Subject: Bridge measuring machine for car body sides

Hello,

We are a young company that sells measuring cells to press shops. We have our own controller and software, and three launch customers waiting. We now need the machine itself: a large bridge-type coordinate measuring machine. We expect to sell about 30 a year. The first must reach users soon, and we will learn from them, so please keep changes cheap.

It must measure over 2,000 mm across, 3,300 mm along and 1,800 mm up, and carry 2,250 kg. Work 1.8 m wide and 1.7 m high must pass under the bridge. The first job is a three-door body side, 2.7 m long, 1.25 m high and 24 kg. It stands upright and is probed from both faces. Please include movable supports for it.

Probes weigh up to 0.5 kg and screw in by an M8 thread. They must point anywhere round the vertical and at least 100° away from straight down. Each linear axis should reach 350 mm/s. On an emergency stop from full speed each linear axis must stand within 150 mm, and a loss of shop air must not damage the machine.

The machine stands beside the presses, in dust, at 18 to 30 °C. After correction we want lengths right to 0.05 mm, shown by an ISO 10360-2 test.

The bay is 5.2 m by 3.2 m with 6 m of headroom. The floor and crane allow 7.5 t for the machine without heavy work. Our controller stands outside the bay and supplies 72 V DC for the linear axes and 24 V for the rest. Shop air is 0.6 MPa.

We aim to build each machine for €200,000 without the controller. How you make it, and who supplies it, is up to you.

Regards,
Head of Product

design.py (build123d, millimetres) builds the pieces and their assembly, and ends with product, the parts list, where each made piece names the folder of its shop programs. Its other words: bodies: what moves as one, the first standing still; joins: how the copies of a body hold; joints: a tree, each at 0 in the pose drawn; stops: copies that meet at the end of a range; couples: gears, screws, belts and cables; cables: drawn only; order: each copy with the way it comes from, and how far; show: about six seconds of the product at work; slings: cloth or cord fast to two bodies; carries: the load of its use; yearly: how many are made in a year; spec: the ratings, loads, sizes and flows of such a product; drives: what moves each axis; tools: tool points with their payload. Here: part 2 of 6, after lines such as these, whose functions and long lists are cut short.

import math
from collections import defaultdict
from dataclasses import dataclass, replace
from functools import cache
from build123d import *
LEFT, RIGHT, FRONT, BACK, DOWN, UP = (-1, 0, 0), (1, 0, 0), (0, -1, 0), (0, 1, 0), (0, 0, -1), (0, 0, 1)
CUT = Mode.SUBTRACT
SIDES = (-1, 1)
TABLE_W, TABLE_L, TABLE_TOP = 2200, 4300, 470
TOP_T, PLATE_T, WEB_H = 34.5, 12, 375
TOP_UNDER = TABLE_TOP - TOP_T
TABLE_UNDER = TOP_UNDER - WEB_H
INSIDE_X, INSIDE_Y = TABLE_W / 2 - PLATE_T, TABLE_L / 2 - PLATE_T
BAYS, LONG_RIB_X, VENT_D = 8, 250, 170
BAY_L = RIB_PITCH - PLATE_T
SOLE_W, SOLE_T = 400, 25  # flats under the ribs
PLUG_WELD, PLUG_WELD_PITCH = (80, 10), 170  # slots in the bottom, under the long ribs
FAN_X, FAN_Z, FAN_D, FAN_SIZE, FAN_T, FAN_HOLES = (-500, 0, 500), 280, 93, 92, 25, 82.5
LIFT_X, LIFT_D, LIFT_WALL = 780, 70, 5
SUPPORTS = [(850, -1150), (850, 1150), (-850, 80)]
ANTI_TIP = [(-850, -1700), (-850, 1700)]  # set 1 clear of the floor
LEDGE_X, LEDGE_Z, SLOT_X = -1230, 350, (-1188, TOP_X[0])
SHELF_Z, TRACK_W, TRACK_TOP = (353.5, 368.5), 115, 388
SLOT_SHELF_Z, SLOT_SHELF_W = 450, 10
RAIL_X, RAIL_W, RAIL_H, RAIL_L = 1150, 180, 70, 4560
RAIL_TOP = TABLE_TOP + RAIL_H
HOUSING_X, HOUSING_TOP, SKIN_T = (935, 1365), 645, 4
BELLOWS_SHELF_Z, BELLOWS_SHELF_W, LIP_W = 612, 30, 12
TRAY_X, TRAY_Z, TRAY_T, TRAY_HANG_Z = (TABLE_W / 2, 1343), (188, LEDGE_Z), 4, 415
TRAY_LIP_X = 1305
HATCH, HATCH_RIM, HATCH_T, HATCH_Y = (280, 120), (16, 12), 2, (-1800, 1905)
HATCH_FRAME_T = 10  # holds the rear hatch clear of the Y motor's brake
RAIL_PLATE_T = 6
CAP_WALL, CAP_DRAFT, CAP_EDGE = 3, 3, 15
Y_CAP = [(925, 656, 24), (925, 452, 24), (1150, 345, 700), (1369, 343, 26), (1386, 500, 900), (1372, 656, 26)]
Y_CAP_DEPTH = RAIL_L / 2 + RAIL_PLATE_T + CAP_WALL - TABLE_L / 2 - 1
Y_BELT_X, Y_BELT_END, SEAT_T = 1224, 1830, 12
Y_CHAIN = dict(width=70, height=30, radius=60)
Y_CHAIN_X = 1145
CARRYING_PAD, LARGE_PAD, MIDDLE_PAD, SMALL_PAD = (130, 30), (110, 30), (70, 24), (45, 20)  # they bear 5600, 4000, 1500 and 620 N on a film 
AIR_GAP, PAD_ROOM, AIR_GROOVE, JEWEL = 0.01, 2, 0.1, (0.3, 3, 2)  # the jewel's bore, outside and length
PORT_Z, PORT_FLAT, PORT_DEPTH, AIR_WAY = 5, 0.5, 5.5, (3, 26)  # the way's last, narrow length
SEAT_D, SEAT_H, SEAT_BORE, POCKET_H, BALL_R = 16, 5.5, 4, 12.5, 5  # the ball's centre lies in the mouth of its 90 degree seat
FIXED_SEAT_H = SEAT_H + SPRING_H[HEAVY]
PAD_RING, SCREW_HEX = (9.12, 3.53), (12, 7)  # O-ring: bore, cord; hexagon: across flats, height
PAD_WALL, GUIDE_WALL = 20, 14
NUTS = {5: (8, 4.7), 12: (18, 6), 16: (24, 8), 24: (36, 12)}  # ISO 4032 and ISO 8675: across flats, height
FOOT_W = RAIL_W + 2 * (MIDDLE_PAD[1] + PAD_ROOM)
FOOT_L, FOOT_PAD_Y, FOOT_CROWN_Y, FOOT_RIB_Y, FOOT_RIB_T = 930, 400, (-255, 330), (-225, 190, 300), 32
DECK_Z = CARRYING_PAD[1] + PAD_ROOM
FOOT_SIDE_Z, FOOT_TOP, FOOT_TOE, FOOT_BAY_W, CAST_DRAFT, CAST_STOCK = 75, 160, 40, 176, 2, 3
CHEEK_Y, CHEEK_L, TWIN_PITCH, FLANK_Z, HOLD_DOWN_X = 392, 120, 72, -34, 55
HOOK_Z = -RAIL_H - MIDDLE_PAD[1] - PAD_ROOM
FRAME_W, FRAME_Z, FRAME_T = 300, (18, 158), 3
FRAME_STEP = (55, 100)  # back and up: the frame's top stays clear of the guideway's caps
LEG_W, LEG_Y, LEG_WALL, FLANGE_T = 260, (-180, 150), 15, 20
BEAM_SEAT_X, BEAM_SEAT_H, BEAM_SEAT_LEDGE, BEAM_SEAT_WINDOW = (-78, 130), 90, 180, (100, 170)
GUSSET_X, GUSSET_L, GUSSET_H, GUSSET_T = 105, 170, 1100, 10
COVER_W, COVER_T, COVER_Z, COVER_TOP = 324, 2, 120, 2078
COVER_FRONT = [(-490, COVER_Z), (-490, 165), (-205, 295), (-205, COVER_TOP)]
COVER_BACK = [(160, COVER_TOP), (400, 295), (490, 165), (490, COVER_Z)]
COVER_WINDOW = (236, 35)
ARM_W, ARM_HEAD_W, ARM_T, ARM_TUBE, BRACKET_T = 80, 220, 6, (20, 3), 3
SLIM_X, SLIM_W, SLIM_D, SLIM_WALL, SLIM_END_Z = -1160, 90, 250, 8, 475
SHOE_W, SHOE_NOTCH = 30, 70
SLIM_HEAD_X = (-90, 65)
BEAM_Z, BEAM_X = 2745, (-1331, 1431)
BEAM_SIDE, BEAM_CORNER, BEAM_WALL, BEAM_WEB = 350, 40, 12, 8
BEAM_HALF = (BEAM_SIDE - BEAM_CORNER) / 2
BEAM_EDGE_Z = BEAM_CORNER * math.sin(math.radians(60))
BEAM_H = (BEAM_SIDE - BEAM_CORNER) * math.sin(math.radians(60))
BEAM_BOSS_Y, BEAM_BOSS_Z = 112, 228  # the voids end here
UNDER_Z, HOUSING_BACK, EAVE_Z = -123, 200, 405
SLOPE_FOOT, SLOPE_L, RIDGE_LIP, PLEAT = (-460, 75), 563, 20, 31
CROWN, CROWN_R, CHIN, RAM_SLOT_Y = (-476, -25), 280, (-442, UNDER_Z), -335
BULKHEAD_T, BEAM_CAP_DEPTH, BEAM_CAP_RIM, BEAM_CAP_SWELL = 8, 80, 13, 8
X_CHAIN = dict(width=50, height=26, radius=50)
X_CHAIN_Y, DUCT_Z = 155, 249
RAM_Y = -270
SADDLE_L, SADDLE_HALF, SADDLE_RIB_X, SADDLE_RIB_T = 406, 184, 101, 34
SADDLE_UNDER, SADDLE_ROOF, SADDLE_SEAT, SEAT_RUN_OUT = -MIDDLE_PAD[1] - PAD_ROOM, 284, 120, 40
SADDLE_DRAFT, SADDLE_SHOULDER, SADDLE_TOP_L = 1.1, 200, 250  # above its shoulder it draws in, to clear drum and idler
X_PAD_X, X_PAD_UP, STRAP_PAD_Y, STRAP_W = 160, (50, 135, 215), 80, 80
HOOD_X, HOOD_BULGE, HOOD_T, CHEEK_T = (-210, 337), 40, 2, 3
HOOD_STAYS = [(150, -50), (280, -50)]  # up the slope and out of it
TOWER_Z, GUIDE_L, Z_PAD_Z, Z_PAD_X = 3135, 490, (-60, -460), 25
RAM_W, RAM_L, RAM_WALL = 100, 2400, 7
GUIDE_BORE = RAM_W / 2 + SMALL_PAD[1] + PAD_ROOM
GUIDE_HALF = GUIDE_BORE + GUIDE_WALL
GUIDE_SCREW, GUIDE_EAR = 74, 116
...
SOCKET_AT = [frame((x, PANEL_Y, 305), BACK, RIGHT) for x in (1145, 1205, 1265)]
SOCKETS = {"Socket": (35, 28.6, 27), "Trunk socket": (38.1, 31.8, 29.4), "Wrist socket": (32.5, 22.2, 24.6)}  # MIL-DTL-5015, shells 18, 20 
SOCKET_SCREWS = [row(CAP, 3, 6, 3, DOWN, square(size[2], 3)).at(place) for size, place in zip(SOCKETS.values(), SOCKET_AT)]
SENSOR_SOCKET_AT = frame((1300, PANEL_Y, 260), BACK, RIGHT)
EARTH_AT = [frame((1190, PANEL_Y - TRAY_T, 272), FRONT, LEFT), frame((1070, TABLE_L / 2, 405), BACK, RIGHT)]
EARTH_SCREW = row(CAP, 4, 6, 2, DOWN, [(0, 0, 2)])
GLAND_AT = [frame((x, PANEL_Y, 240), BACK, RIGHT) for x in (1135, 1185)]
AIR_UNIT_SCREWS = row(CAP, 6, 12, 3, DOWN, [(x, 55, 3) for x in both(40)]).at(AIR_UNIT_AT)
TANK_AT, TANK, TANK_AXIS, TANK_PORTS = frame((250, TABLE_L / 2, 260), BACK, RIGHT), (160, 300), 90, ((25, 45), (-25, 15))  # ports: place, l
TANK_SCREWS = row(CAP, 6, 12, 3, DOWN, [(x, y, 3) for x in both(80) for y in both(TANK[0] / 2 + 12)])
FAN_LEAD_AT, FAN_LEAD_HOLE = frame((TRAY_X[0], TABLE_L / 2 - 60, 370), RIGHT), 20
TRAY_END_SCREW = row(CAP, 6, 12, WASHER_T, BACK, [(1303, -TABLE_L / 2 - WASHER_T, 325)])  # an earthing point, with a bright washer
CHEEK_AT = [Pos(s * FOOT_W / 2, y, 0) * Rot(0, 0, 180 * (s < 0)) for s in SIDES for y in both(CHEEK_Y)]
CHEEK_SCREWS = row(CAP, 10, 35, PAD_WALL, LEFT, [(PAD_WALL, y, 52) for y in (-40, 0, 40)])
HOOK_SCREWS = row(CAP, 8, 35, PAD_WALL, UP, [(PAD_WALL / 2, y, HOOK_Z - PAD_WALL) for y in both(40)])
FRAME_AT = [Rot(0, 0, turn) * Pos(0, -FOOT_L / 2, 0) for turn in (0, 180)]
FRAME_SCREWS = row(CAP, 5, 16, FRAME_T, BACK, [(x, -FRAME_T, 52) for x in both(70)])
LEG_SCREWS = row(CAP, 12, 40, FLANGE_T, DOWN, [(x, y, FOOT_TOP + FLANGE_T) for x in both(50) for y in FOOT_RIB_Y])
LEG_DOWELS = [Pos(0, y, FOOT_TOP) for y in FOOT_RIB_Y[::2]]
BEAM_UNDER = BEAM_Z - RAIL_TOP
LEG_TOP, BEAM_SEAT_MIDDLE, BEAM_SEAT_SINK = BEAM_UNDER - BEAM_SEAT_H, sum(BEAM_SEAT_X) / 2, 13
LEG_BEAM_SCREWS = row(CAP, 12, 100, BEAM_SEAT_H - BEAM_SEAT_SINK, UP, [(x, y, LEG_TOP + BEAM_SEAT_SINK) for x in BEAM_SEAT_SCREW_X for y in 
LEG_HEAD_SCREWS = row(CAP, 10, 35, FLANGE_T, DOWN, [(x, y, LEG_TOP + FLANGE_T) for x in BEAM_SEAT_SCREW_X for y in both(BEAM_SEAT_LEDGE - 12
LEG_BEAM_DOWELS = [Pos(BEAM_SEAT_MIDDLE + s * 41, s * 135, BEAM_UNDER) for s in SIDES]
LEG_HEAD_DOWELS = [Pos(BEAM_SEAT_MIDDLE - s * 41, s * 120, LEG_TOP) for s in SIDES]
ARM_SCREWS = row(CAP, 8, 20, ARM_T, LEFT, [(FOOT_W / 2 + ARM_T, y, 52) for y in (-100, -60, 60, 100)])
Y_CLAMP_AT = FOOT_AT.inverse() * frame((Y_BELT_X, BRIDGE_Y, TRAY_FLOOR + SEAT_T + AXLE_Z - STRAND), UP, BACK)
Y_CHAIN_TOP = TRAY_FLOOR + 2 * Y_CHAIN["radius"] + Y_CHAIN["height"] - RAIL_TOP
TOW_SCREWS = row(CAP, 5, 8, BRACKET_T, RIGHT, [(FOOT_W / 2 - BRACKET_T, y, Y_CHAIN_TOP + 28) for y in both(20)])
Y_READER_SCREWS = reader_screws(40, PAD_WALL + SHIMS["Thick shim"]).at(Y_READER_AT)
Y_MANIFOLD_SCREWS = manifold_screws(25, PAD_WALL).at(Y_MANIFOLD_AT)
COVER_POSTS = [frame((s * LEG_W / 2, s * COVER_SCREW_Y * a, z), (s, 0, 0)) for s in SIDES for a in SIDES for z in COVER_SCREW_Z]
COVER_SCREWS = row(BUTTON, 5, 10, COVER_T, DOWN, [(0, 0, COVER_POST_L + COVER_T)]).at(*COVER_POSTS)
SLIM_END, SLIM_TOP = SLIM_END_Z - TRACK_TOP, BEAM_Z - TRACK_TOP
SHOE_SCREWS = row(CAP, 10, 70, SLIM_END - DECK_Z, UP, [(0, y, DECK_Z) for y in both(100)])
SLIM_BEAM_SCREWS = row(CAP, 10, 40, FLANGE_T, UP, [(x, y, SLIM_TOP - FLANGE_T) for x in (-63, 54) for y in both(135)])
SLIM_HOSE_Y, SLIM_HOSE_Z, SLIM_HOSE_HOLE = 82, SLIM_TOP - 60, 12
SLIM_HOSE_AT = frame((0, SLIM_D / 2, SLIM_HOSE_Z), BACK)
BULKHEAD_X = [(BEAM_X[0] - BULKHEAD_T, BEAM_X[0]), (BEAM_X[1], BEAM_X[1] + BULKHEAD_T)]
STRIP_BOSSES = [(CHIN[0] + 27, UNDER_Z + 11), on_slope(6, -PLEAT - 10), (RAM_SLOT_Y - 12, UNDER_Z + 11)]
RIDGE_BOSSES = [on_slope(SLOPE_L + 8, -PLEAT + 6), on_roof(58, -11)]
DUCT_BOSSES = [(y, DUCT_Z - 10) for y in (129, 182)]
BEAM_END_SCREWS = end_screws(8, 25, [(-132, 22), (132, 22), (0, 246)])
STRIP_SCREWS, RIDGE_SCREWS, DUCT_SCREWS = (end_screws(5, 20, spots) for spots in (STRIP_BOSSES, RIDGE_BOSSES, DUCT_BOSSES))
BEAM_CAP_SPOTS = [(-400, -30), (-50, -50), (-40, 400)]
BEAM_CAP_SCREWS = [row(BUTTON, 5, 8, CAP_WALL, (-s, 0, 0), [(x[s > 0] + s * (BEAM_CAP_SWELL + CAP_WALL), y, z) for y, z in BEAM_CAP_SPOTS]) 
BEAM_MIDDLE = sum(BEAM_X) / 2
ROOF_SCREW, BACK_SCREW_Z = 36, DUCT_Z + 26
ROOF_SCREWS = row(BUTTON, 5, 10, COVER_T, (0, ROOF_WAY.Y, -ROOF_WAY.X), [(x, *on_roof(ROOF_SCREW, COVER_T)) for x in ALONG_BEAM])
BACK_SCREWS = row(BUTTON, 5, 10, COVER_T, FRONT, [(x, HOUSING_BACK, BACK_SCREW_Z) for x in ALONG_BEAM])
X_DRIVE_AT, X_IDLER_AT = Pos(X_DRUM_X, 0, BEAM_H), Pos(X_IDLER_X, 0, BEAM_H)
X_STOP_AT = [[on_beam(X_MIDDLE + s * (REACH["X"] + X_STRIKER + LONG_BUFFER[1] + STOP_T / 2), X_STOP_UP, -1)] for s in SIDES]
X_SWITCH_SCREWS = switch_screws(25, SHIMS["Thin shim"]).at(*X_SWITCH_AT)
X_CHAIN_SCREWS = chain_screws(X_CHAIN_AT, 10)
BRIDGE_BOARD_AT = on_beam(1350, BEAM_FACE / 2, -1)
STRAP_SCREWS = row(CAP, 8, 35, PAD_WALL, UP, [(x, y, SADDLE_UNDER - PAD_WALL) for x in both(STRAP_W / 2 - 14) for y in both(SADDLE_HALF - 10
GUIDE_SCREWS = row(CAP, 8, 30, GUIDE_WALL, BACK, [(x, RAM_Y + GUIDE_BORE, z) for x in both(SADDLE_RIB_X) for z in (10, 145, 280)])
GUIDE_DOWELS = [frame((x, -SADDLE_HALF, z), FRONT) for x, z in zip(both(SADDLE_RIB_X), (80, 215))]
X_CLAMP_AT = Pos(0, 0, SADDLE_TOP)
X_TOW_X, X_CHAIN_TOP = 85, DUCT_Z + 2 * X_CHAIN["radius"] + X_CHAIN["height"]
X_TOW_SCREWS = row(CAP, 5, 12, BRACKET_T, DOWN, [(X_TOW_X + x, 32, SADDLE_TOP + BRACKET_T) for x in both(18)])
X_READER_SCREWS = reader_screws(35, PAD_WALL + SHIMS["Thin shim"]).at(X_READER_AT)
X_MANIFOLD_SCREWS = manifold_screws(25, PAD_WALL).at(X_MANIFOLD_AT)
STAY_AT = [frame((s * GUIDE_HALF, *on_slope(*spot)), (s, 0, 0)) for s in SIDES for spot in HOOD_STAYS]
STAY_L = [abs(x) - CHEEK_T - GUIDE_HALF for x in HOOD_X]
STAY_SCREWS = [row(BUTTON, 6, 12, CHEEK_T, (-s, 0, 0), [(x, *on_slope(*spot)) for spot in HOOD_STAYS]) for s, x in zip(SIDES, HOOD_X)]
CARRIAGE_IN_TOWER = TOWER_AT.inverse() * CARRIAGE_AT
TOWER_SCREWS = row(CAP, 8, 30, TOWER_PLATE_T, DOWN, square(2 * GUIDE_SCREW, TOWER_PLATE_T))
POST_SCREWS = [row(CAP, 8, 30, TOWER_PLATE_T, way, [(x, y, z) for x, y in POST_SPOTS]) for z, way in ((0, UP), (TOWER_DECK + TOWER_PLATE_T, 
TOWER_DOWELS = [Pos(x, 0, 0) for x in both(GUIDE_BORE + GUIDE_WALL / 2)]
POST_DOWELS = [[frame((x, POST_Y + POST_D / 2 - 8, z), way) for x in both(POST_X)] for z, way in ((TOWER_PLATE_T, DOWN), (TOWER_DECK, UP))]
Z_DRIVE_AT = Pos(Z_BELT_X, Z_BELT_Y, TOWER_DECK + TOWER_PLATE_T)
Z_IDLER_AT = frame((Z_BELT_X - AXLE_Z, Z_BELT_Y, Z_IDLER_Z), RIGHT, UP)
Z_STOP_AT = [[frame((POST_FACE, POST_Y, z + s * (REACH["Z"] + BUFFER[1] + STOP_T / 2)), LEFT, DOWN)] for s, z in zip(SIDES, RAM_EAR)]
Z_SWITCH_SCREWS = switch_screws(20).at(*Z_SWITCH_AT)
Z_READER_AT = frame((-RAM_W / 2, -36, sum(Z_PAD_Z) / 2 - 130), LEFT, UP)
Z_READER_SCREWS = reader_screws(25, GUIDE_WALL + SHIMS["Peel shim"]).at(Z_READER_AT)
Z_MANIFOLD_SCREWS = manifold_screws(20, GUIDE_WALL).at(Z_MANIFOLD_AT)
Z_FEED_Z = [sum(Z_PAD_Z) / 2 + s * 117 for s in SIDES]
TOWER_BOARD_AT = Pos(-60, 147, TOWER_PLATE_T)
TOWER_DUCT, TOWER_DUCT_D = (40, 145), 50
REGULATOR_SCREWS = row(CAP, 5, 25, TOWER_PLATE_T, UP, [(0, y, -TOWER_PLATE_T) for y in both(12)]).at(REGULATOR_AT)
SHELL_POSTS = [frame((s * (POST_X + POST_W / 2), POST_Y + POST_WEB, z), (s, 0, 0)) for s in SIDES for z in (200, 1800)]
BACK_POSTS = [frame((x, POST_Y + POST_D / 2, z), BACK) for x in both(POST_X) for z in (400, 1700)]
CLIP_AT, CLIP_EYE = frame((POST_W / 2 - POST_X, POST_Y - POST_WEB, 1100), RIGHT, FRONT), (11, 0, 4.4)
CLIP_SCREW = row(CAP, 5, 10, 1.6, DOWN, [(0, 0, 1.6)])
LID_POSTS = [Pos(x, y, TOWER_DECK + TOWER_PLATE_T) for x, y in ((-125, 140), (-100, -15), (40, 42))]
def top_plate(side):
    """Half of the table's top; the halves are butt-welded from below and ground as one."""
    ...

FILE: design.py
def make_right_top_plate():
    return top_plate(1)


def end_plate(front):
    y = (-TABLE_L / 2, -INSIDE_Y) if front else (INSIDE_Y, TABLE_L / 2)
    half = TABLE_W / 2
    with BuildPart() as part:
        prism("y", y, [(-half, TABLE_UNDER), (half, TABLE_UNDER), (half, TABLE_TOP), (LEDGE_X, TABLE_TOP), (LEDGE_X, LEDGE_Z), (-half, LEDGE_Z)])
        round_at([frame((x, 0, FAN_Z), BACK) for x in FAN_X], FAN_D, y, CUT)
        round_at([frame((x, 0, FAN_Z), BACK) for x in both(LIFT_X)], LIFT_D, y, CUT)
        if front:
            FAN_SCREWS.at(*FAN_AT).tap(PLATE_T)
        else:
            TANK_SCREWS.at(TANK_AT).tap(PLATE_T)
            AIR_UNIT_SCREWS.tap(PLATE_T)
            EARTH_SCREW.at(EARTH_AT[1]).tap(PLATE_T)
    return part.part


def make_front_plate():
    return end_plate(True)


def make_rear_plate():  # the fans' air leaves here
    return end_plate(False)


def make_left_side_plate():
    with BuildPart() as part:
        block((-TABLE_W / 2, -INSIDE_X), both(INSIDE_Y), (TABLE_UNDER, TOP_UNDER))
    return part.part


def make_right_side_plate():
    with BuildPart() as part:
        block((INSIDE_X, TABLE_W / 2), both(INSIDE_Y), (TABLE_UNDER, TOP_UNDER))
        TRAY_SCREWS.tap(PLATE_T)
        round_at([FAN_LEAD_AT], FAN_LEAD_HOLE, (-PLATE_T, 0), CUT)
    return part.part


@cache
def make_cross_rib():
    step, low = INSIDE_X - SOLE_W, TABLE_UNDER + SOLE_T
    with BuildPart() as part:
        prism("y", both(PLATE_T / 2), [(-INSIDE_X, low), (-step, low), (-step, TABLE_UNDER), (step, TABLE_UNDER), (step, low), (INSIDE_X, low), (INSIDE_X, TOP_UNDER), (-INSIDE_X, TOP_UNDER)])
        round_at([frame((x, 0, FAN_Z), BACK) for x in FAN_X], VENT_D, both(PLATE_T), CUT)
    return part.part


@cache
def make_long_rib():
    with BuildPart() as part:
        block(both(PLATE_T / 2), both(BAY_L / 2), (TABLE_UNDER + PLATE_T, TOP_UNDER))
        round_at([frame((0, 0, FAN_Z), RIGHT)], VENT_D, both(PLATE_T), CUT)
    return part.part


@cache
def make_bottom_plate():  # closes a bay, so that the table does not twist and the fans' air runs through it
    z = (TABLE_UNDER, TABLE_UNDER + PLATE_T)
    with BuildPart() as part:
        block(both(INSIDE_X - SOLE_W), both(BAY_L / 2), z)
        with BuildSketch() as welds:
            with Locations(*[(x, y) for x in both(LONG_RIB_X) for y in spread(3, PLUG_WELD_PITCH)]):
                SlotOverall(*PLUG_WELD, rotation=90)
        prism("z", z, welds.sketch, CUT)
    return part.part


def sole_flat(side):
    with BuildPart() as part:
        block((side * (INSIDE_X - SOLE_W), side * INSIDE_X), both(INSIDE_Y), (TABLE_UNDER, TABLE_UNDER + SOLE_T))
        round_at([(x, y, TABLE_UNDER) for x, y in SUPPORTS + ANTI_TIP if x * side > 0], 24, (0, SOLE_T), CUT)  # M24 x 2
    return part.part


def make_left_sole_flat():
    return sole_flat(-1)


def make_right_sole_flat():
    return sole_flat(1)


def tube(d, wall, length):
    with BuildPart() as part:
        disc(d, (0, length))
        disc(d - 2 * wall, (0, length), CUT)
    return part.part


@cache
def make_lifting_tube():
    return tube(LIFT_D + 2 * LIFT_WALL, LIFT_WALL, BAY_L)


def make_track_shelf():
    with BuildPart() as part:
        block((LEDGE_X + SKIN_T, -TABLE_W / 2), both(INSIDE_Y), SHELF_Z)
        TRACK_SCREWS.clear()
        LEDGE_SCREWS.tap()
    return part.part


def make_slot_strip():  # carries the inner edge of the narrow bellows
    with BuildPart() as part:
        block((SLOT_X[1] - SLOT_SHELF_W, SLOT_X[1]), both(INSIDE_Y), (SLOT_SHELF_Z - SLOT_SHELF_W, SLOT_SHELF_Z))
    return part.part


def make_track():
    # It is levelled on foils, which are left out
    with BuildPart() as part:
        block((SLIM_X - TRACK_W / 2, SLIM_X + TRACK_W / 2), both(INSIDE_Y - 20), (SHELF_Z[1], TRACK_TOP))
        TRACK_SCREWS.tap()
    return part.part


def make_ledge_cover():
    y = both(INSIDE_Y - 0.5)
    with BuildPart() as part:
        prism("y", y, folded([(SLOT_X[0], TABLE_TOP), (LEDGE_X, TABLE_TOP), (LEDGE_X, LEDGE_Z)], SKIN_T, 1))
        block((LEDGE_X + SKIN_T, SLOT_X[0] + SLOT_SHELF_W), y, (SLOT_SHELF_Z - SKIN_T, SLOT_SHELF_Z))
        LEDGE_SCREWS.clear()
    return part.part


# ================================================================ Y guideway
def make_rail():
    with BuildPart() as part:
        block((RAIL_X - RAIL_W / 2, RAIL_X + RAIL_W / 2), both(RAIL_L / 2), (TABLE_TOP, RAIL_TOP))
        RAIL_SCREWS.tap()
        dowel_holes([p * FLIP for p in RAIL_DOWELS], DOWEL)
        RAIL_END_SCREWS.at(*RAIL_END_AT).tap()
        STOP_SCREWS.at(*Y_STOP_AT[0], *Y_STOP_AT[1]).tap()
        Y_SWITCH_SCREWS.tap()
    return part.part


@cache
def make_rail_end_plate():  # takes the bellows and the cap
    with BuildPart() as part:
        prism("z", (0, RAIL_PLATE_T), rectangle(both(192), (4, 160), 12))
        RAIL_END_SCREWS.clear()
        Y_CAP_SCREWS.tap(RAIL_PLATE_T)
    return part.part


def make_inner_wall():
    x, y = HOUSING_X[0], both(TABLE_L / 2)
    with BuildPart() as part:
        prism("y", y, folded([(x + LIP_W, HOUSING_TOP), (x, HOUSING_TOP), (x, TABLE_TOP), (x + 52, TABLE_TOP)], SKIN_T, 1))
        block((x + SKIN_T, x + BELLOWS_SHELF_W), y, (BELLOWS_SHELF_Z - SKIN_T, BELLOWS_SHELF_Z))
        INNER_WALL_SCREWS.clear()
    return part.part


def make_outer_wall():
    x, y = HOUSING_X[1], both(TABLE_L / 2)
    with BuildPart() as part:
        prism("y", y, folded([(TRAY_LIP_X + 3, LEDGE_Z), (x, LEDGE_Z), (x, HOUSING_TOP), (x - LIP_W, HOUSING_TOP)], SKIN_T, 1))
        block((x - BELLOWS_SHELF_W, x - SKIN_T), y, (BELLOWS_SHELF_Z - SKIN_T, BELLOWS_SHELF_Z))
        OUTER_WALL_SCREWS.clear()
    return part.part


def tray(side):
    """Half of the cable tray; one length would not go on the brake."""
    here = lambda p: p.Y * side > 0
    with BuildPart() as part:
        line = [(TRAY_X[0], TRAY_HANG_Z), (TRAY_X[0], TRAY_Z[0]), (TRAY_X[1], TRAY_Z[0]), (TRAY_X[1], TRAY_Z[1]), (TRAY_LIP_X, TRAY_Z[1])]
        prism("y", sorted((0, side * (TABLE_L / 2 - TRAY_T))), folded(line, TRAY_T))
        TRAY_SCREWS.only(here).clear()
        OUTER_WALL_SCREWS.only(here).tap(TRAY_T)
        extrude(HATCH_AT[side > 0] * contour(rectangle(both(HATCH[0] / 2), both(HATCH[1] / 2), 8)), amount=TRAY_T, dir=LEFT, mode=CUT)
        HATCH_SCREWS.at(HATCH_AT[side > 0]).tap(TRAY_T)
        if side > 0:
            chain_screws(Y_CHAIN_AT).tap(TRAY_T)
            round_at([BASE_BOARD_AT * p for p in BOARD_POSTS], 3, (-TRAY_T, 0), CUT)
            round_at([FAN_LEAD_AT], FAN_LEAD_HOLE, (0, TRAY_T), CUT)
    return part.part


def make_front_tray():
    return tray(-1)


def make_rear_tray():
    return tray(1)


@cache
def make_tray_hatch():  # to the Y drive, which comes out here whole, and to its idler
    with BuildPart() as part:
        prism("z", (0, HATCH_T), rectangle(*[both(size / 2 + rim) for size, rim in zip(HATCH, HATCH_RIM)], 8))
        HATCH_SCREWS.clear()
    return part.part


def make_hatch_frame():
    with BuildPart() as part:
        prism("z", (0, HATCH_FRAME_T), rectangle(*[both(size / 2 + rim) for size, rim in zip(HATCH, HATCH_RIM)], 8))
        prism("z", (0, HATCH_FRAME_T), rectangle(*[both(size / 2) for size in HATCH], 8), CUT)
        REAR_HATCH_SCREWS.clear()
    return part.part


def make_tray_end():
    with BuildPart() as part:
        prism("y", (-TABLE_L / 2, -TABLE_L / 2 + TRAY_T), rectangle(TRAY_X, TRAY_Z, 6))
        TRAY_END_SCREW.tap(TRAY_T)
    return part.part


def make_connector_panel():
    with BuildPart() as part:
        prism("y", (PANEL_Y - TRAY_T, PANEL_Y), rectangle(TRAY_X, TRAY_Z, 6))
        for size, place, screws in zip(SOCKETS.values(), SOCKET_AT, SOCKET_SCREWS):
            round_at([place], size[1] + 0.4, (-TRAY_T, 0), CUT)
            screws.tap(TRAY_T)
        EARTH_SCREW.at(EARTH_AT[0]).tap(TRAY_T)
        round_at([*GLAND_AT, SENSOR_SOCKET_AT], 16, (-TRAY_T, 0), CUT)  # M16 x 1.5
    return part.part


@cache
def make_drive_seat():  # under the Y drive and its idler
    with BuildPart() as part:
        prism("z", (-SEAT_T, 0), rectangle(both(100), (-26, 100), 6))
        FORK_SCREWS.tap(SEAT_T)
        TENSION_SCREW.at(TENSION_AT.inverse()).tap(SEAT_T)
    return part.part


def dish(outline, depth, edge, wall=0):
    """A drafted cup's outside, or with `wall` the room in it; its mouth is at z = 0."""
    with BuildPart() as part:
        prism("z", (0, depth - wall), inset(outline, wall), taper=CAP_DRAFT)
        fillet(part.faces().sort_by(Axis.Z)[-1].edges(), edge - wall)
    return part.part


def guideway_cap_body(side, wall):
    outline = Y_CAP if side < 0 else [(-x, z, r) for x, z, r in Y_CAP[::-1]]
    return dish([(x + side * RAIL_X, z - TABLE_TOP, r) for x, z, r in outline], Y_CAP_DEPTH, CAP_EDGE, wall)


def guideway_cap(side):
    """Drawn as it comes off its tool, the mouth down."""
    with BuildPart() as part:
        add(guideway_cap_body(side, 0))
        add(guideway_cap_body(side, CAP_WALL), mode=CUT)
        Y_CAP_SCREWS.at(Pos(0, 0, Y_CAP_DEPTH - CAP_WALL - RAIL_PLATE_T)).clear()
    return part.part


def make_front_guideway_cap():
    return guideway_cap(-1)


def make_rear_guideway_cap():
    return guideway_cap(1)


# ================================================================ Air pads
def pad_profile(size):
    r, h = size[0] / 2, size[1]
    return [(0, 0), (r - 0.5, 0), (r, 0.5), (r, 11), (min(r - 4, 20), h), (SEAT_D / 2 + 0.5, h), (SEAT_D / 2, h - 0.5), (SEAT_D / 2, h - POCKET_H), (0, h - POCKET_H)]


def air_port(size):
    return frame((size[0] / 2 - PORT_FLAT, 0, PORT_Z), RIGHT)


def air_pad(size):
    """The air passes a jewel in the middle, then four spokes and a ring. The face is lapped flat to 0.001 after anodising."""
    r, ring, spoke, port = size[0] / 2, air_ring(size), spoke_depth(size), air_port(size)
    with BuildPart() as part:
        spun(pad_profile(size))
        spun([(ring - AIR_GROOVE, 0), (ring + AIR_GROOVE, 0), (ring, AIR_GROOVE)], CUT)
        for axis in "xy":
            prism(axis, both(ring), [(-spoke, 0), (spoke, 0), (0, spoke)], CUT)
        block((r - PORT_FLAT, r), both(r), (0, size[1]), CUT)  # seat of the fitting's gasket
        tap([port], 5, PORT_DEPTH)
        drill([port], 5 - PITCH[5], max(PORT_DEPTH, r + 1 - AIR_WAY[1]))
        drill([port], AIR_WAY[0], r + 1)
        disc(JEWEL[1] + 0.1, (0, PORT_Z), CUT)
    return part.part


@cache
def make_carrying_pad():
    return air_pad(CARRYING_PAD)


@cache
def make_large_pad():
    return air_pad(LARGE_PAD)


@cache
def make_middle_pad():
    return air_pad(MIDDLE_PAD)


@cache
def make_small_pad():
    return air_pad(SMALL_PAD)


def seat_profile(height):
    r = SEAT_D / 2 - 0.025
    bore, mouth = SEAT_BORE / 2, BALL_R * math.sqrt(2)
    return [(bore, -height), (r, -height), (r, -0.4), (r - 0.4, 0), (mouth, 0), (bore, bore - mouth)]


def ball_seat(height):
    with BuildPart() as part:
        spun(seat_profile(height))
    return part.part


@cache
def make_fixed_seat():
    return ball_seat(FIXED_SEAT_H)


@cache
def make_sprung_seat():
    return ball_seat(SEAT_H)


def pad_screw_span(thread):
    """Where the thread begins and ends, from the ball's centre."""
    back = POCKET_H - FIXED_SEAT_H
    return (back + 1, back + PAD_ROOM + (PAD_WALL if thread == 16 else GUIDE_WALL) + NUTS[thread][1] + 2)


def pad_screw_profile(thread):
    """The pad's O-ring grips the neck behind the ball, and keeps pad, seat and springs on the screw."""
    start, end = pad_screw_span(thread)
    r = thread / 2
    return [(0, -BALL_R), (BALL_R, -BALL_R, BALL_R - 0.01), (BALL_R, start), (r, start + r - BALL_R), (r, end - 0.8), (r - 0.8, end), (0, end)]


@cache
def make_long_pad_screw():  # M16 x 1; a spanner reaches its hexagon from the side, under the slim leg too
    end = pad_screw_span(16)[1]
    with BuildPart() as part:
        spun(pad_screw_profile(16))
        hexagon(SCREW_HEX[0], (end, end + SCREW_HEX[1]))
    return part.part


@cache
def make_short_pad_screw():  # M12 x 1
    end = pad_screw_span(12)[1]
    with BuildPart() as part:
        spun(pad_screw_profile(12))
        drill([Pos(0, 0, end)], 6, 8)
        hexagon(6, (end - 6, end), CUT)
    return part.part


# ================================================================ Foot and legs
def foot_casting(stock=0):
    """The foot before its holes; `stock` stands on the faces that are milled."""
    half, end = FOOT_W / 2, FOOT_L / 2
    floor, bay = DECK_Z + PAD_WALL, both(FOOT_BAY_W / 2 - 4)
    walls = [-end + 22, *[y + s * FOOT_RIB_T / 2 for y in FOOT_RIB_Y for s in SIDES], end - 22]
    with BuildPart() as crown:
        prism("z", (FOOT_SIDE_Z, FOOT_TOP + stock), rectangle(both(half - 2), both(end - 2), 6), taper=1.5)
        for s, top in zip(SIDES, FOOT_CROWN_Y):
            toe, rise = s * (end - FOOT_TOE), 1 + 10 / (FOOT_TOP - FOOT_SIDE_Z - 5)
            prism("x", both(half), [(s * end, FOOT_SIDE_Z + 5), (toe, FOOT_SIDE_Z + 5, 20), (toe + (top - toe) * rise, FOOT_TOP + 10), (s * end, FOOT_TOP + 10)], CUT)
    with BuildPart() as part:
        grow = stock + 1.2 * bool(stock)
        prism("z", (DECK_Z - stock, FOOT_SIDE_Z), rectangle(both(half + grow), both(end + grow), 6), taper=1.5 * bool(stock))
        add(crown.part)
        for y0, y1 in zip(walls[::2], walls[1::2]):
            with BuildPart(mode=Mode.PRIVATE) as pocket:
                prism("z", (floor, FOOT_TOP + 10), rectangle(bay, (y0 + 4, y1 - 4), 14), taper=-CAST_DRAFT)
                fillet(pocket.faces().sort_by(Axis.Z)[0].edges(), 5)
            add(pocket.part, mode=CUT)
    return part.part


def make_drive_foot():
    with BuildPart() as part:
        add(foot_casting())
        pad_holes(CARRYING_PADS)
        for screws in (CHEEK_SCREWS.at(*CHEEK_AT), FRAME_SCREWS.at(*FRAME_AT), LEG_SCREWS, ARM_SCREWS):
            screws.tap()
        dowel_holes(LEG_DOWELS, DOWEL)
        Y_READER_SCREWS.clear()
        Y_MANIFOLD_SCREWS.clear()
    return part.part


def foot_cheek(k, bottom):
    with BuildPart() as part:
        block((0, PAD_WALL), both(CHEEK_L / 2), (bottom, FOOT_SIDE_Z))
        CHEEK_SCREWS.clear()
        pad_holes(pads_from(CHEEK_AT[k], CHEEK_PADS[k]))
        if bottom == HOOK_Z:
            HOOK_SCREWS.tap()
    return part.part


@cache
def make_inner_cheek():
    return foot_cheek(0, -RAIL_H + 10)


@cache
def make_outer_cheek():
    return foot_cheek(-1, HOOK_Z)


@cache
def make_hook_plate():
    with BuildPart() as part:
        block((HOLD_DOWN_X - FOOT_W / 2 - 20, PAD_WALL), both(CHEEK_L / 2), (HOOK_Z - PAD_WALL, HOOK_Z))
        HOOK_SCREWS.clear()
        pad_holes(pads_from(CHEEK_AT[-1], HOLD_DOWN_PADS[-1:]))
    return part.part


@cache
def make_foot_frame():  # takes the bellows and meets the buffers
    with BuildPart() as part:
        prism("x", both(FRAME_W / 2), folded([(0, FRAME_Z[0]), (0, FRAME_STEP[1]), FRAME_STEP, (FRAME_STEP[0], FRAME_Z[1])], FRAME_T))
        for s in SIDES:  # clear of the limit switches
            block((s * (SIDE_LANE - SWITCH[1] / 2 - 4), s * FRAME_W / 2), (-FRAME_T, 0), (FRAME_Z[0], DECK_Z), CUT)
        FRAME_SCREWS.clear()
    return part.part


def make_drive_arm():  # reaches down from the foot to the Y belt
    x, z = FOOT_W / 2, Y_CLAMP_AT.position.Z
    with BuildPart() as part:
        prism("y", both(ARM_W / 2), folded([(x, DECK_Z), (x, z), (Y_CLAMP_AT.position.X - 32, z)], ARM_T, 8))
        prism("x", (x, x + ARM_T), rectangle(both(ARM_HEAD_W / 2), (DECK_Z, FOOT_SIDE_Z - 3), 6))
        ARM_SCREWS.clear()
        TOW_SCREWS.tap(ARM_T)
        CLAMP_SCREWS.at(Y_CLAMP_AT).tap(ARM_T)
    return part.part


def make_arm_tube():  # keeps the drive arm from twisting
    x, wall = FOOT_W / 2 + ARM_T, ARM_TUBE[1]
    z, section = (Y_CLAMP_AT.position.Z + 10, FOOT_SIDE_Z - 10), rectangle((x, x + ARM_TUBE[0]), both(ARM_W / 2), 2 * wall)
    with BuildPart() as part:
        prism("z", z, section)
        prism("z", z, inset(section, wall), CUT)
    return part.part


def make_y_tow_bracket():  # tows the cable chain
    x = FOOT_W / 2
    with BuildPart() as part:
        prism("y", both(32), folded([(Y_CHAIN_X - RAIL_X - Y_CHAIN["width"] / 2, Y_CHAIN_TOP), (x, Y_CHAIN_TOP), (x, Y_CHAIN_TOP + 42)], BRACKET_T))
        round_at([(Y_CHAIN_X - RAIL_X + u, 32 - CHAIN_HOLES[0], Y_CHAIN_TOP) for u in both(CHAIN_HOLES[1])], CLEARANCE[4], (0, BRACKET_T), CUT)
        TOW_SCREWS.clear()
    return part.part


def shim(thickness):
    """Under a read head or a limit switch."""
    with BuildPart() as part:
        prism("z", (0, thickness), rectangle(both(READER[0] / 2), both(SWITCH[1] / 2), 2))
        round_at([(x, 0, 0) for x in both(UNIT_HOLES / 2)], CLEARANCE[3], (0, thickness), CUT)
    return part.part


@cache
def make_thick_shim():
    return shim(SHIMS["Thick shim"])


@cache
def make_thin_shim():
    return shim(SHIMS["Thin shim"])


def make_peel_shim():  # peeled to give the Z head its gap, once the ram is set square
    return shim(SHIMS["Peel shim"])


def box_tube(w, y, wall, z):
    prism("z", z, rectangle(both(w / 2), y, 6))
    prism("z", z, rectangle(both(w / 2 - wall), (y[0] + wall, y[1] - wall), 4), CUT)


def make_drive_leg():  # it alone holds the bridge in yaw, and so it fills its cover
    with BuildPart() as part:
        box_tube(LEG_W, LEG_Y, LEG_WALL, (FOOT_TOP + FLANGE_T, LEG_TOP - FLANGE_T))
        round_at(COVER_POSTS, 5, (-LEG_WALL, 0), CUT)
    return part.part


def make_leg_sole():
    # Soles and heads are milled before welding; the legs are then shimmed upright with foils, which are left out
    with BuildPart() as part:
        block(both(LEG_W / 2 + 10), (FOOT_CROWN_Y[0] + 5, FOOT_CROWN_Y[1] - 5), (FOOT_TOP, FOOT_TOP + FLANGE_T))
        LEG_SCREWS.clear()
        round_at(LEG_DOWELS, DOWEL[0], (0, FLANGE_T), CUT)
        disc(20, (FOOT_TOP, FOOT_TOP + FLANGE_T), CUT)  # vents the tube
    return part.part


def make_leg_head():
    with BuildPart() as part:
        block(both(LEG_W / 2 + 6), both(BEAM_SEAT_LEDGE), (LEG_TOP - FLANGE_T, LEG_TOP))
        LEG_HEAD_SCREWS.tap(FLANGE_T)
        round_at(LEG_HEAD_DOWELS, DOWEL[0], (-FLANGE_T, 0), CUT)
    return part.part


def make_beam_seat():  # narrower than the leg, so that the carriage's strap runs on over the leg's head
    window = [(BEAM_SEAT_MIDDLE + x, y, r) for x, y, r in rectangle(*[both(size / 2) for size in BEAM_SEAT_WINDOW], 20)]
    with BuildPart() as part:
        block(BEAM_SEAT_X, both(BEAM_SEAT_LEDGE), (LEG_TOP, LEG_TOP + FLANGE_T))
        block(BEAM_SEAT_X, both(BEAM_HALF - 5), (LEG_TOP, BEAM_UNDER))
        prism("z", (LEG_TOP, BEAM_UNDER), window, CUT)
        LEG_BEAM_SCREWS.clear()
        LEG_BEAM_SCREWS.counterbore(BEAM_SEAT_SINK)
        LEG_HEAD_SCREWS.clear()
        dowel_holes(LEG_BEAM_DOWELS + [p * FLIP for p in LEG_HEAD_DOWELS], DOWEL)
    return part.part


@cache
def make_leg_gusset():
    with BuildPart() as part:
        prism("x", both(GUSSET_T / 2), [(0, 0), (GUSSET_L, 0), (GUSSET_L, 20), (20, GUSSET_H), (0, GUSSET_H)])
    return part.part


@cache
def make_leg_cover_side():
    corners = [(*c, 2 * COVER_T) if 0 < k < 3 else c for line in (COVER_FRONT, COVER_BACK) for k, c in enumerate(line)]
    with BuildPart() as part:
        prism("x", (COVER_W / 2 - COVER_T, COVER_W / 2), corners)
        COVER_SCREWS.only(lambda p: p.X > 0).clear()
    return part.part


def leg_cover_strip(line):
    with BuildPart() as part:
        prism("x", both(COVER_W / 2 - COVER_T), folded(line[::-1], COVER_T))
        end = max(line, key=lambda c: abs(c[0]))[0]
        block(both(COVER_WINDOW[0] / 2), (end - 5, end + 5), (COVER_Z, COVER_Z + COVER_WINDOW[1]), CUT)
    return part.part


def make_leg_cover_front():
    return leg_cover_strip(COVER_FRONT)


def make_leg_cover_back():
    return leg_cover_strip(COVER_BACK)


def make_slim_leg():
    with BuildPart() as part:
        box_tube(SLIM_W, both(SLIM_D / 2), SLIM_WALL, (SLIM_END + FLANGE_T, SLIM_TOP - FLANGE_T))
        round_at([SLIM_HOSE_AT], SLIM_HOSE_HOLE, (-SLIM_WALL, 0), CUT)
    return part.part


def make_slim_sole():
    with BuildPart() as part:
        prism("z", (SLIM_END, SLIM_END + FLANGE_T), rectangle(both(SLIM_W / 2), both(SLIM_D / 2), 6))
        SHOE_SCREWS.tap(FLANGE_T)
        round_at([(0, SLIM_HOSE_Y, SLIM_END)], 9, (0, FLANGE_T), CUT)
    return part.part

def make_slim_head():
    with BuildPart() as part:
        block(SLIM_HEAD_X, both(BEAM_HALF - 5), (SLIM_TOP - FLANGE_T, SLIM_TOP))
        SLIM_BEAM_SCREWS.clear()
    return part.part


def make_shoe():  # runs in the ledge's slot
    with BuildPart() as part:
        block(both(SHOE_W / 2), both(SLIM_D / 2), (DECK_Z, SLIM_END))
        prism("x", both(SHOE_W / 2), rectangle(both(SHOE_NOTCH / 2), (DECK_Z + PAD_WALL, SLIM_END + 20), 9), CUT)
        pad_holes([SLIM_PAD])
        SHOE_SCREWS.clear()
        round_at([(0, SLIM_HOSE_Y, 0)], 9, (DECK_Z, SLIM_END), CUT)
    return part.part


# ================================================================ Beam and its housing
def beam_outline(stock=0):
    """`stock` stands on the three tracks until they are ground."""
    side = [(BEAM_HALF - 5 - stock, -stock), (BEAM_HALF, 5), (BEAM_HALF, BEAM_EDGE_Z + 2 * stock), (BEAM_CORNER / 2 + 2 * stock / math.sqrt(3), BEAM_H)]
    return side + [(-y, z) for y, z in side[::-1]]


def make_beam():  # three hollow triangles round a fourth
    root3 = math.sqrt(3)
    half = BEAM_SIDE / 2 - BEAM_WALL * root3
    middle, top, web = BEAM_WALL + half * root3 / 2, BEAM_WALL + half * root3, BEAM_WEB / root3
    with BuildPart() as part:
        prism("x", BEAM_X, beam_outline())
        prism("x", BEAM_X, [(y, z, 4) for y, z in inset([(0, BEAM_WALL), (half / 2, middle), (-half / 2, middle)], BEAM_WEB / 2)], CUT)
        for s in SIDES:
            corner = [(web, BEAM_WALL), (BEAM_BOSS_Y, BEAM_WALL), (BEAM_BOSS_Y, BEAM_WALL + (half - BEAM_BOSS_Y) * root3), (half / 2 + web / 2, middle - BEAM_WEB / 2)]
            prism("x", BEAM_X, [(s * y, z, 4) for y, z in corner], CUT)
        low, peak = half / 2 - web / 2, (top - BEAM_BOSS_Z) / root3
        prism("x", BEAM_X, [(-low, middle + BEAM_WEB / 2, 4), (low, middle + BEAM_WEB / 2, 4), (peak, BEAM_BOSS_Z, 4), (-peak, BEAM_BOSS_Z, 4)], CUT)
        foot, slim = BEAM_AT.inverse() * FOOT_AT, BEAM_AT.inverse() * SLIM_AT
        for screws in (LEG_BEAM_SCREWS.at(foot), SLIM_BEAM_SCREWS.at(slim), *BEAM_END_SCREWS, MOUNT_SCREWS.at(X_DRIVE_AT), FORK_SCREWS.at(X_IDLER_AT), TENSION_SCREW.at(X_IDLER_AT * TENSION_AT), X_SWITCH_SCREWS):
            screws.tap()
        dowel_holes([foot * p * FLIP for p in LEG_BEAM_DOWELS], DOWEL)
        STOP_SCREWS.at(*X_STOP_AT[0], *X_STOP_AT[1]).tap(BEAM_WALL + 0.1)
        tap([BRIDGE_BOARD_AT * p for p in BOARD_POSTS], 3, 7)
    return part.part


def housing_outline():
    """The housing's section, counter-clockwise."""
    return [(*SLOPE_FOOT, 40), (*CROWN, CROWN_R), (*CHIN, 30), (HOUSING_BACK, UNDER_Z, 16), (HOUSING_BACK, EAVE_Z + 2, 24), (*RIDGE, 36)]


def bulkhead(side):
    k = side > 0
    with BuildPart() as part:
        prism("x", BULKHEAD_X[k], inset(housing_outline(), 3))
        for screws in (BEAM_END_SCREWS, STRIP_SCREWS, RIDGE_SCREWS, DUCT_SCREWS):
            screws[k].clear()
        round_at([frame((0, y, z), RIGHT) for y, z in BEAM_CAP_SPOTS], 5, BULKHEAD_X[k], CUT)
    return part.part


def make_left_bulkhead():
    return bulkhead(-1)


def make_right_bulkhead():
    return bulkhead(1)


def screw_bosses(spots, screws):
    round_at([frame((0, y, z), RIGHT) for y, z in spots], 16, BEAM_X)
    for end in screws:
        end.tap()


def make_front_strip():
    shelf = -PLEAT - 1
    with BuildPart() as part:
        prism("x", BEAM_X, folded([on_slope(0, shelf - SKIN_T), (*SLOPE_FOOT, 1), (*CROWN, CROWN_R), (*CHIN, 18), (RAM_SLOT_Y, UNDER_Z)], SKIN_T))
        prism("x", BEAM_X, [on_slope(up, out) for up, out in rectangle((-1, 22), (shelf - SKIN_T, shelf))])
        screw_bosses(STRIP_BOSSES, STRIP_SCREWS)
    return part.part


def make_ridge_strip():
    shelf = -PLEAT - 1
    with BuildPart() as part:
        prism("x", BEAM_X, folded([on_roof(70), (*RIDGE, 10), (*on_slope(SLOPE_L), 1), on_slope(SLOPE_L, shelf - SKIN_T)], SKIN_T))
        prism("x", BEAM_X, [on_slope(up, out) for up, out in rectangle((SLOPE_L - 22, SLOPE_L + 1), (shelf - SKIN_T, shelf))])
        screw_bosses(RIDGE_BOSSES, RIDGE_SCREWS)
        prism("x", BEAM_X, [on_roof(down, out) for down, out in rectangle((ROOF_SCREW - 8, ROOF_SCREW + 8), (-2 * SKIN_T, -1))])
        ROOF_SCREWS.tap(2 * SKIN_T + 0.1)
    return part.part


def make_chain_duct():
    near, far, under = X_CHAIN_Y - X_CHAIN["width"] / 2 - 8, HOUSING_BACK - COVER_T, DUCT_Z - SKIN_T
    with BuildPart() as part:
        prism("x", BEAM_X, folded([(near, DUCT_Z + 20), (near, under), (far, under), (far, DUCT_Z + 40)], SKIN_T, 1))
        block(BEAM_X, [y for y, _ in DUCT_BOSSES], (DUCT_Z - 10, under))
        screw_bosses(DUCT_BOSSES, DUCT_SCREWS)
        block(BEAM_X, (far - 2 * SKIN_T, far), (BACK_SCREW_Z - 8, BACK_SCREW_Z + 8))
        BACK_SCREWS.tap(2 * SKIN_T)
        X_CHAIN_SCREWS.tap(10)
    return part.part


def rear_cover(side):
    """Half of the roof, back and underside; one length would not go on the brake."""
    here = lambda p: (p.X - BEAM_MIDDLE) * side > 0
    front, under = RAM_Y + RAM_W / 2 + 12, UNDER_Z + COVER_T
    leg, half, back = (SLIM_X, SLIM_W / 2 + 2, SLIM_D / 2 + 2) if side < 0 else (RAIL_X, COVER_W / 2 - 6, LEG_Y[1] + 5)
    with BuildPart() as part:
        prism("x", sorted((BEAM_MIDDLE + side * 0.25, BEAM_X[side > 0] - side * 0.5)), folded([on_roof(22), EAVE, (EAVE[0], under), (front, under)], COVER_T, 4))
        prism("z", (UNDER_Z, under), rectangle((leg - half, leg + half), (front - 20, back), 6), CUT)
        ROOF_SCREWS.only(here).clear()
        BACK_SCREWS.only(here).clear()
    return part.part


def make_left_rear_cover():
    return rear_cover(-1)


def make_right_rear_cover():
    return rear_cover(1)


def beam_cap_at(side):
    return frame((BULKHEAD_X[side > 0][side > 0] + side * (CAP_WALL - BEAM_CAP_DEPTH), 0, 0), (side, 0, 0), (0, side, 0))


def beam_cap_body(side, wall):
    """The cap with its raised panel, mouth down; with `wall`, the room in it."""
    handed = lambda corners: corners if side > 0 else [(-c[0], *c[1:]) for c in corners[::-1]]
    panel = [(*on_slope(8, -16), 30), (CROWN[0] + 26, UNDER_Z + 22, 40), (10, UNDER_Z + 22, 50), (130, 170, 700), (150, EAVE_Z - 4, 40), (RIDGE[0] + 4, RIDGE[1] - 22, 50)]
    ramp, face = BEAM_CAP_SWELL * 2.5, BEAM_CAP_DEPTH - wall
    with BuildPart() as part:
        add(dish(handed(inset(housing_outline(), -BEAM_CAP_RIM)), BEAM_CAP_DEPTH, 8, wall))
        loft([Pos(0, 0, z) * contour(handed(inset(panel, d + 0.2 * wall))) for z, d in ((face, 0), (face + BEAM_CAP_SWELL, ramp))], ruled=True)
    return part.part


def beam_cap(side):
    with BuildPart() as part:
        add(beam_cap_body(side, 0))
        add(beam_cap_body(side, CAP_WALL), mode=CUT)
        BEAM_CAP_SCREWS[side > 0].seen_from(beam_cap_at(side)).clear()
    return part.part


def make_left_beam_cap():
    return beam_cap(-1)


def make_right_beam_cap():
    return beam_cap(1)


# ================================================================ Carriage
def saddle_tent():
    """The section of the room under the saddle, in which the beam and the pads lie."""
    half = lambda z: BEAM_SIDE / 2 + (-2 * SADDLE_UNDER - z) / math.sqrt(3)
    side = [(BEAM_HALF + 10, SADDLE_UNDER - 10), (half(74), 74, 20), (half(SADDLE_ROOF), SADDLE_ROOF, 20)]
    return side + [(-c[0], *c[1:]) for c in side[::-1]]


def saddle_casting(stock=0):
    """The saddle before its holes; `stock` stands on the faces that are milled."""
    half = lambda z: BEAM_SIDE / 2 + (2 * (PAD_WALL - SADDLE_UNDER) - z) / math.sqrt(3)
    lean = math.tan(math.radians(SADDLE_DRAFT))
    under, top = SADDLE_UNDER - stock, SADDLE_TOP + stock
    face = lambda z: -SADDLE_HALF - CAST_STOCK - (SADDLE_TOP - z) * lean
    knee = lambda y: (y, 2 * (PAD_WALL - SADDLE_UNDER) + (BEAM_SIDE / 2 - abs(y)) * math.sqrt(3))
    with BuildPart() as part:
        prism("x", both(SADDLE_L), [(face(under), under), (SADDLE_HALF + 3 + stock * lean, under), (*knee(SADDLE_HALF + 1), 30), (half(top), top), (-half(top), top), knee(face(70))])
        for x in both(SADDLE_RIB_X):
            with BuildPart(mode=Mode.PRIVATE) as rib:
                prism("x", both(SADDLE_L), [(face(60), 60), (0, 60), (0, top), (face(top), top)])
                thick = lambda z: SADDLE_RIB_T / 2 + (SADDLE_TOP - z - 150) * lean
                prism("y", both(SADDLE_L), [(x - thick(60), 60), (x + thick(60), 60), (x + thick(top), top), (x - thick(top), top)], Mode.INTERSECT)
            add(rib.part)
        end = [(saddle_end(under), under), (saddle_end(SADDLE_SHOULDER), SADDLE_SHOULDER), (SADDLE_TOP_L / 2, SADDLE_TOP), (SADDLE_TOP_L / 2 - CAST_STOCK, SADDLE_TOP + CAST_STOCK)]
        prism("y", both(SADDLE_L), end + [(-x, z) for x, z in end[::-1]], Mode.INTERSECT)
        prism("x", both(SADDLE_L), saddle_tent(), CUT)
        fillet([root for root in part.edges() if abs(abs(root.center().X) - SADDLE_RIB_X) < SADDLE_RIB_T and 0.4 < abs(root.tangent_at().Y) < 0.6], 5)
    return part.part


def make_saddle():
    with BuildPart() as part:
        add(saddle_casting())
        prism("z", (SADDLE_UNDER, SADDLE_TOP), rectangle(both(SADDLE_SEAT + SEAT_RUN_OUT), (-2 * SADDLE_HALF, -SADDLE_HALF), SEAT_RUN_OUT), CUT)  # seat of the ram guide
        pad_holes(SADDLE_PADS)
        GUIDE_SCREWS.only(lambda p: p.Z < 50).tap(24)
        for screws in (STRAP_SCREWS, GUIDE_SCREWS.only(lambda p: p.Z > 50), CLAMP_SCREWS.at(X_CLAMP_AT), X_TOW_SCREWS):
            screws.tap()
        X_MANIFOLD_SCREWS.clear()
        dowel_holes(GUIDE_DOWELS, DOWEL)
    return part.part


def make_strap():  # closes the saddle under the beam
    with BuildPart() as part:
        block(both(STRAP_W / 2), (-SADDLE_HALF + 0.5, SADDLE_HALF + 3), (SADDLE_UNDER - PAD_WALL, SADDLE_UNDER))
        pad_holes(STRAP_PADS)
        STRAP_SCREWS.clear()
        X_READER_SCREWS.clear()
    return part.part


def make_x_tow_bracket():  # tows the cable chain
    with BuildPart() as part:
        line = [(18, SADDLE_TOP), (58, SADDLE_TOP), (58, X_CHAIN_TOP), (X_CHAIN_Y + X_CHAIN["width"] / 2, X_CHAIN_TOP)]
        prism("x", (X_TOW_X - 28, X_TOW_X + 28), folded(line, BRACKET_T))
        round_at([(X_TOW_X + 28 - CHAIN_HOLES[0], X_CHAIN_Y + v, X_CHAIN_TOP) for v in both(CHAIN_HOLES[1])], CLEARANCE[4], (0, BRACKET_T), CUT)
        X_TOW_SCREWS.clear()
    return part.part


def make_ram_guide():
    z, bore, nick = (-GUIDE_L, 0), GUIDE_BORE, GUIDE_BORE - 14
    side = [(GUIDE_HALF, -GUIDE_HALF, 6), (GUIDE_HALF, bore, 3), (GUIDE_EAR, bore, 2), (GUIDE_EAR, GUIDE_HALF)]
    with BuildPart() as part:
        prism("z", z, side + [(-x, *rest) for x, *rest in side[::-1]])
        prism("z", z, [(x, y, 4) for x, y in ((-nick, -bore), (nick, -bore), (bore, -nick), (bore, nick), (nick, bore), (-nick, bore), (-bore, nick), (-bore, -nick))], CUT)
        pad_holes(RAM_PADS)
        TOWER_SCREWS.tap()
        dowel_holes(TOWER_DOWELS, SMALL_DOWEL)
        round_at([CARRIAGE_IN_TOWER * p for p in GUIDE_DOWELS], DOWEL[0], (0, GUIDE_WALL), CUT)
        for screws in (GUIDE_SCREWS.at(CARRIAGE_IN_TOWER), Z_READER_SCREWS, Z_MANIFOLD_SCREWS):
            screws.clear()
        round_at([CARRIAGE_IN_TOWER * p for p in STAY_AT], 8, (-GUIDE_WALL, 0), CUT)
        round_at([frame((0, -bore, z), FRONT) for z in Z_FEED_Z], 25, (0, GUIDE_WALL), CUT)
        round_at([Z_READER_AT * Pos(45, 0, 0)], 14, (bore - RAM_W / 2, GUIDE_HALF - RAM_W / 2), CUT)
    return part.part


def stay_profile(length):
    return [(0, -12), (3.2, -12), (4, -11.2), (4, -2.5), (3.1, -2.5), (3.1, 0), (7.5, 0), (7.5, length), (0, length)]


def hood_stay(length):
    with BuildPart() as part:
        spun(stay_profile(length))
        tap([Pos(0, 0, length)], 6, 12)
    return part.part


@cache
def make_short_stay():
    return hood_stay(STAY_L[0])


@cache
def make_long_stay():
    return hood_stay(STAY_L[1])


HOOD_ARC = [on_slope(4, 1), on_slope(SLOPE_L / 2, HOOD_BULGE), on_slope(SLOPE_L - 4, 1)]


@cache
def make_hood_cheek():
    tab, low = (HOOD_STAYS[0][0] - 40, HOOD_STAYS[1][0] + 40), HOOD_STAYS[0][1] - 16
    with BuildPart() as part:
        with BuildSketch(across("x", (0, CHEEK_T))):
            with BuildLine():
                ThreePointArc(*HOOD_ARC)
                under = [(SLOPE_L - 4, -PLEAT + 1), (tab[1] + 30, -PLEAT + 1), (tab[1], low), (tab[0], low), (tab[0] - 30, -PLEAT + 1), (4, -PLEAT + 1)]
                Polyline(HOOD_ARC[2], *[on_slope(*spot) for spot in under], HOOD_ARC[0])
            make_face()
        extrude(amount=CHEEK_T, dir=RIGHT)
        STAY_SCREWS[0].at(Pos(-HOOD_X[0], 0, 0)).clear()
    return part.part


def tower_outline(radius, back):
    with BuildSketch() as sketch:
        Circle(radius)
        Rectangle(2 * radius, back, align=(Align.CENTER, Align.MIN))
    return sketch.sketch


def make_hood():
    skin = Face.extrude(Edge.make_three_point_arc(*[(HOOD_X[0], y, z) for y, z in HOOD_ARC]), (HOOD_X[1] - HOOD_X[0], 0, 0))
    skin = skin.cut(Solid.extrude(Pos(0, RAM_Y, 0) * tower_outline(TOWER_R + 2.5, 2 * TOWER_BACK).face(), (0, 0, 2 * SLOPE_L))).face()
    with BuildPart() as part:
        thicken(skin if skin.normal_at().Z > 0 else -skin, HOOD_T)
    return part.part


# ================================================================ Tower
def make_tower_base():
    half = POST_X + POST_W / 2
    with BuildPart() as part:
        prism("z", (0, TOWER_PLATE_T), [(-GUIDE_HALF, -GUIDE_HALF, 6), (GUIDE_HALF, -GUIDE_HALF, 6), (half, 10, 6), (half, 185, 6), (-half, 185, 6), (-half, 10, 6)])
        prism("z", (0, TOWER_PLATE_T), rectangle(both(RAM_W / 2 + 7), both(RAM_W / 2 + 7), 11), CUT)
        round_at([(*TOWER_DUCT, 0)], TOWER_DUCT_D, (0, TOWER_PLATE_T), CUT)
        round_at(TOWER_DOWELS + POST_DOWELS[0], SMALL_DOWEL[0], (0, TOWER_PLATE_T), CUT)
        for screws in (TOWER_SCREWS, POST_SCREWS[0], REGULATOR_SCREWS):
            screws.clear()
        tap([TOWER_BOARD_AT * p for p in BOARD_POSTS], 3, 7)
    return part.part


def tower_post(side):
    z, x = (TOWER_PLATE_T, TOWER_DECK), (side * POST_X - POST_W / 2, side * POST_X + POST_W / 2)
    here = lambda p: p.X * side > 0
    with BuildPart() as part:
        prism("z", z, rectangle(x, (POST_Y - POST_D / 2, POST_Y + POST_D / 2), 2))
        for y0, y1 in ((-POST_D / 2 + 3, -POST_WEB - 7), (-POST_WEB + 7, POST_WEB - 7)):
            prism("z", z, rectangle((x[0] + 3, x[1] - 3), (POST_Y + y0, POST_Y + y1), 3), CUT)
        for screws in POST_SCREWS:
            screws.only(here).tap()
        tap([p for p in SHELL_POSTS + BACK_POSTS if here(p.position)], 5, 10)
        dowel_holes([end[side > 0] for end in POST_DOWELS], SMALL_DOWEL)
        for screws in (FORK_SCREWS.at(Z_IDLER_AT), TENSION_SCREW.at(Z_IDLER_AT * TENSION_AT), CLIP_SCREW.at(CLIP_AT)) if side < 0 else (STOP_SCREWS.at(*Z_STOP_AT[0], *Z_STOP_AT[1]), Z_SWITCH_SCREWS):
            screws.tap()
    return part.part


def make_left_tower_post():
    return tower_post(-1)


def make_right_tower_post():
    return tower_post(1)


def make_tower_deck():
    half, z = POST_X + POST_W / 2, (TOWER_DECK, TOWER_DECK + TOWER_PLATE_T)
    with BuildPart() as part:
        prism("z", z, rectangle(both(half), (-35, 188), 6))
        prism("z", z, rectangle((Z_BELT_X - 27, Z_BELT_X + 27), (Z_BELT_Y - 18, Z_BELT_Y + 18), 7), CUT)
        hole, mouth = (d / 2 for d in HANGER_SEAT)
        spun([(0, z[0]), (hole, z[0]), (hole, z[1] - mouth + hole), (mouth, z[1]), (0, z[1])], CUT)  # seat of the hanger's ball
        POST_SCREWS[1].clear()
        round_at(POST_DOWELS[1], SMALL_DOWEL[0], (0, TOWER_PLATE_T), CUT)
        MOUNT_SCREWS.at(Z_DRIVE_AT).tap(TOWER_PLATE_T)
        round_at(LID_POSTS, 5, (-TOWER_PLATE_T, 0), CUT)
    return part.part


def shell_edge(y):
    """The height of the tower shell's lower edge."""
    corner = on_slope(0, -SHELL_SINK)
    return corner[1] + y + RAM_Y - corner[0] + BEAM_Z - TOWER_Z
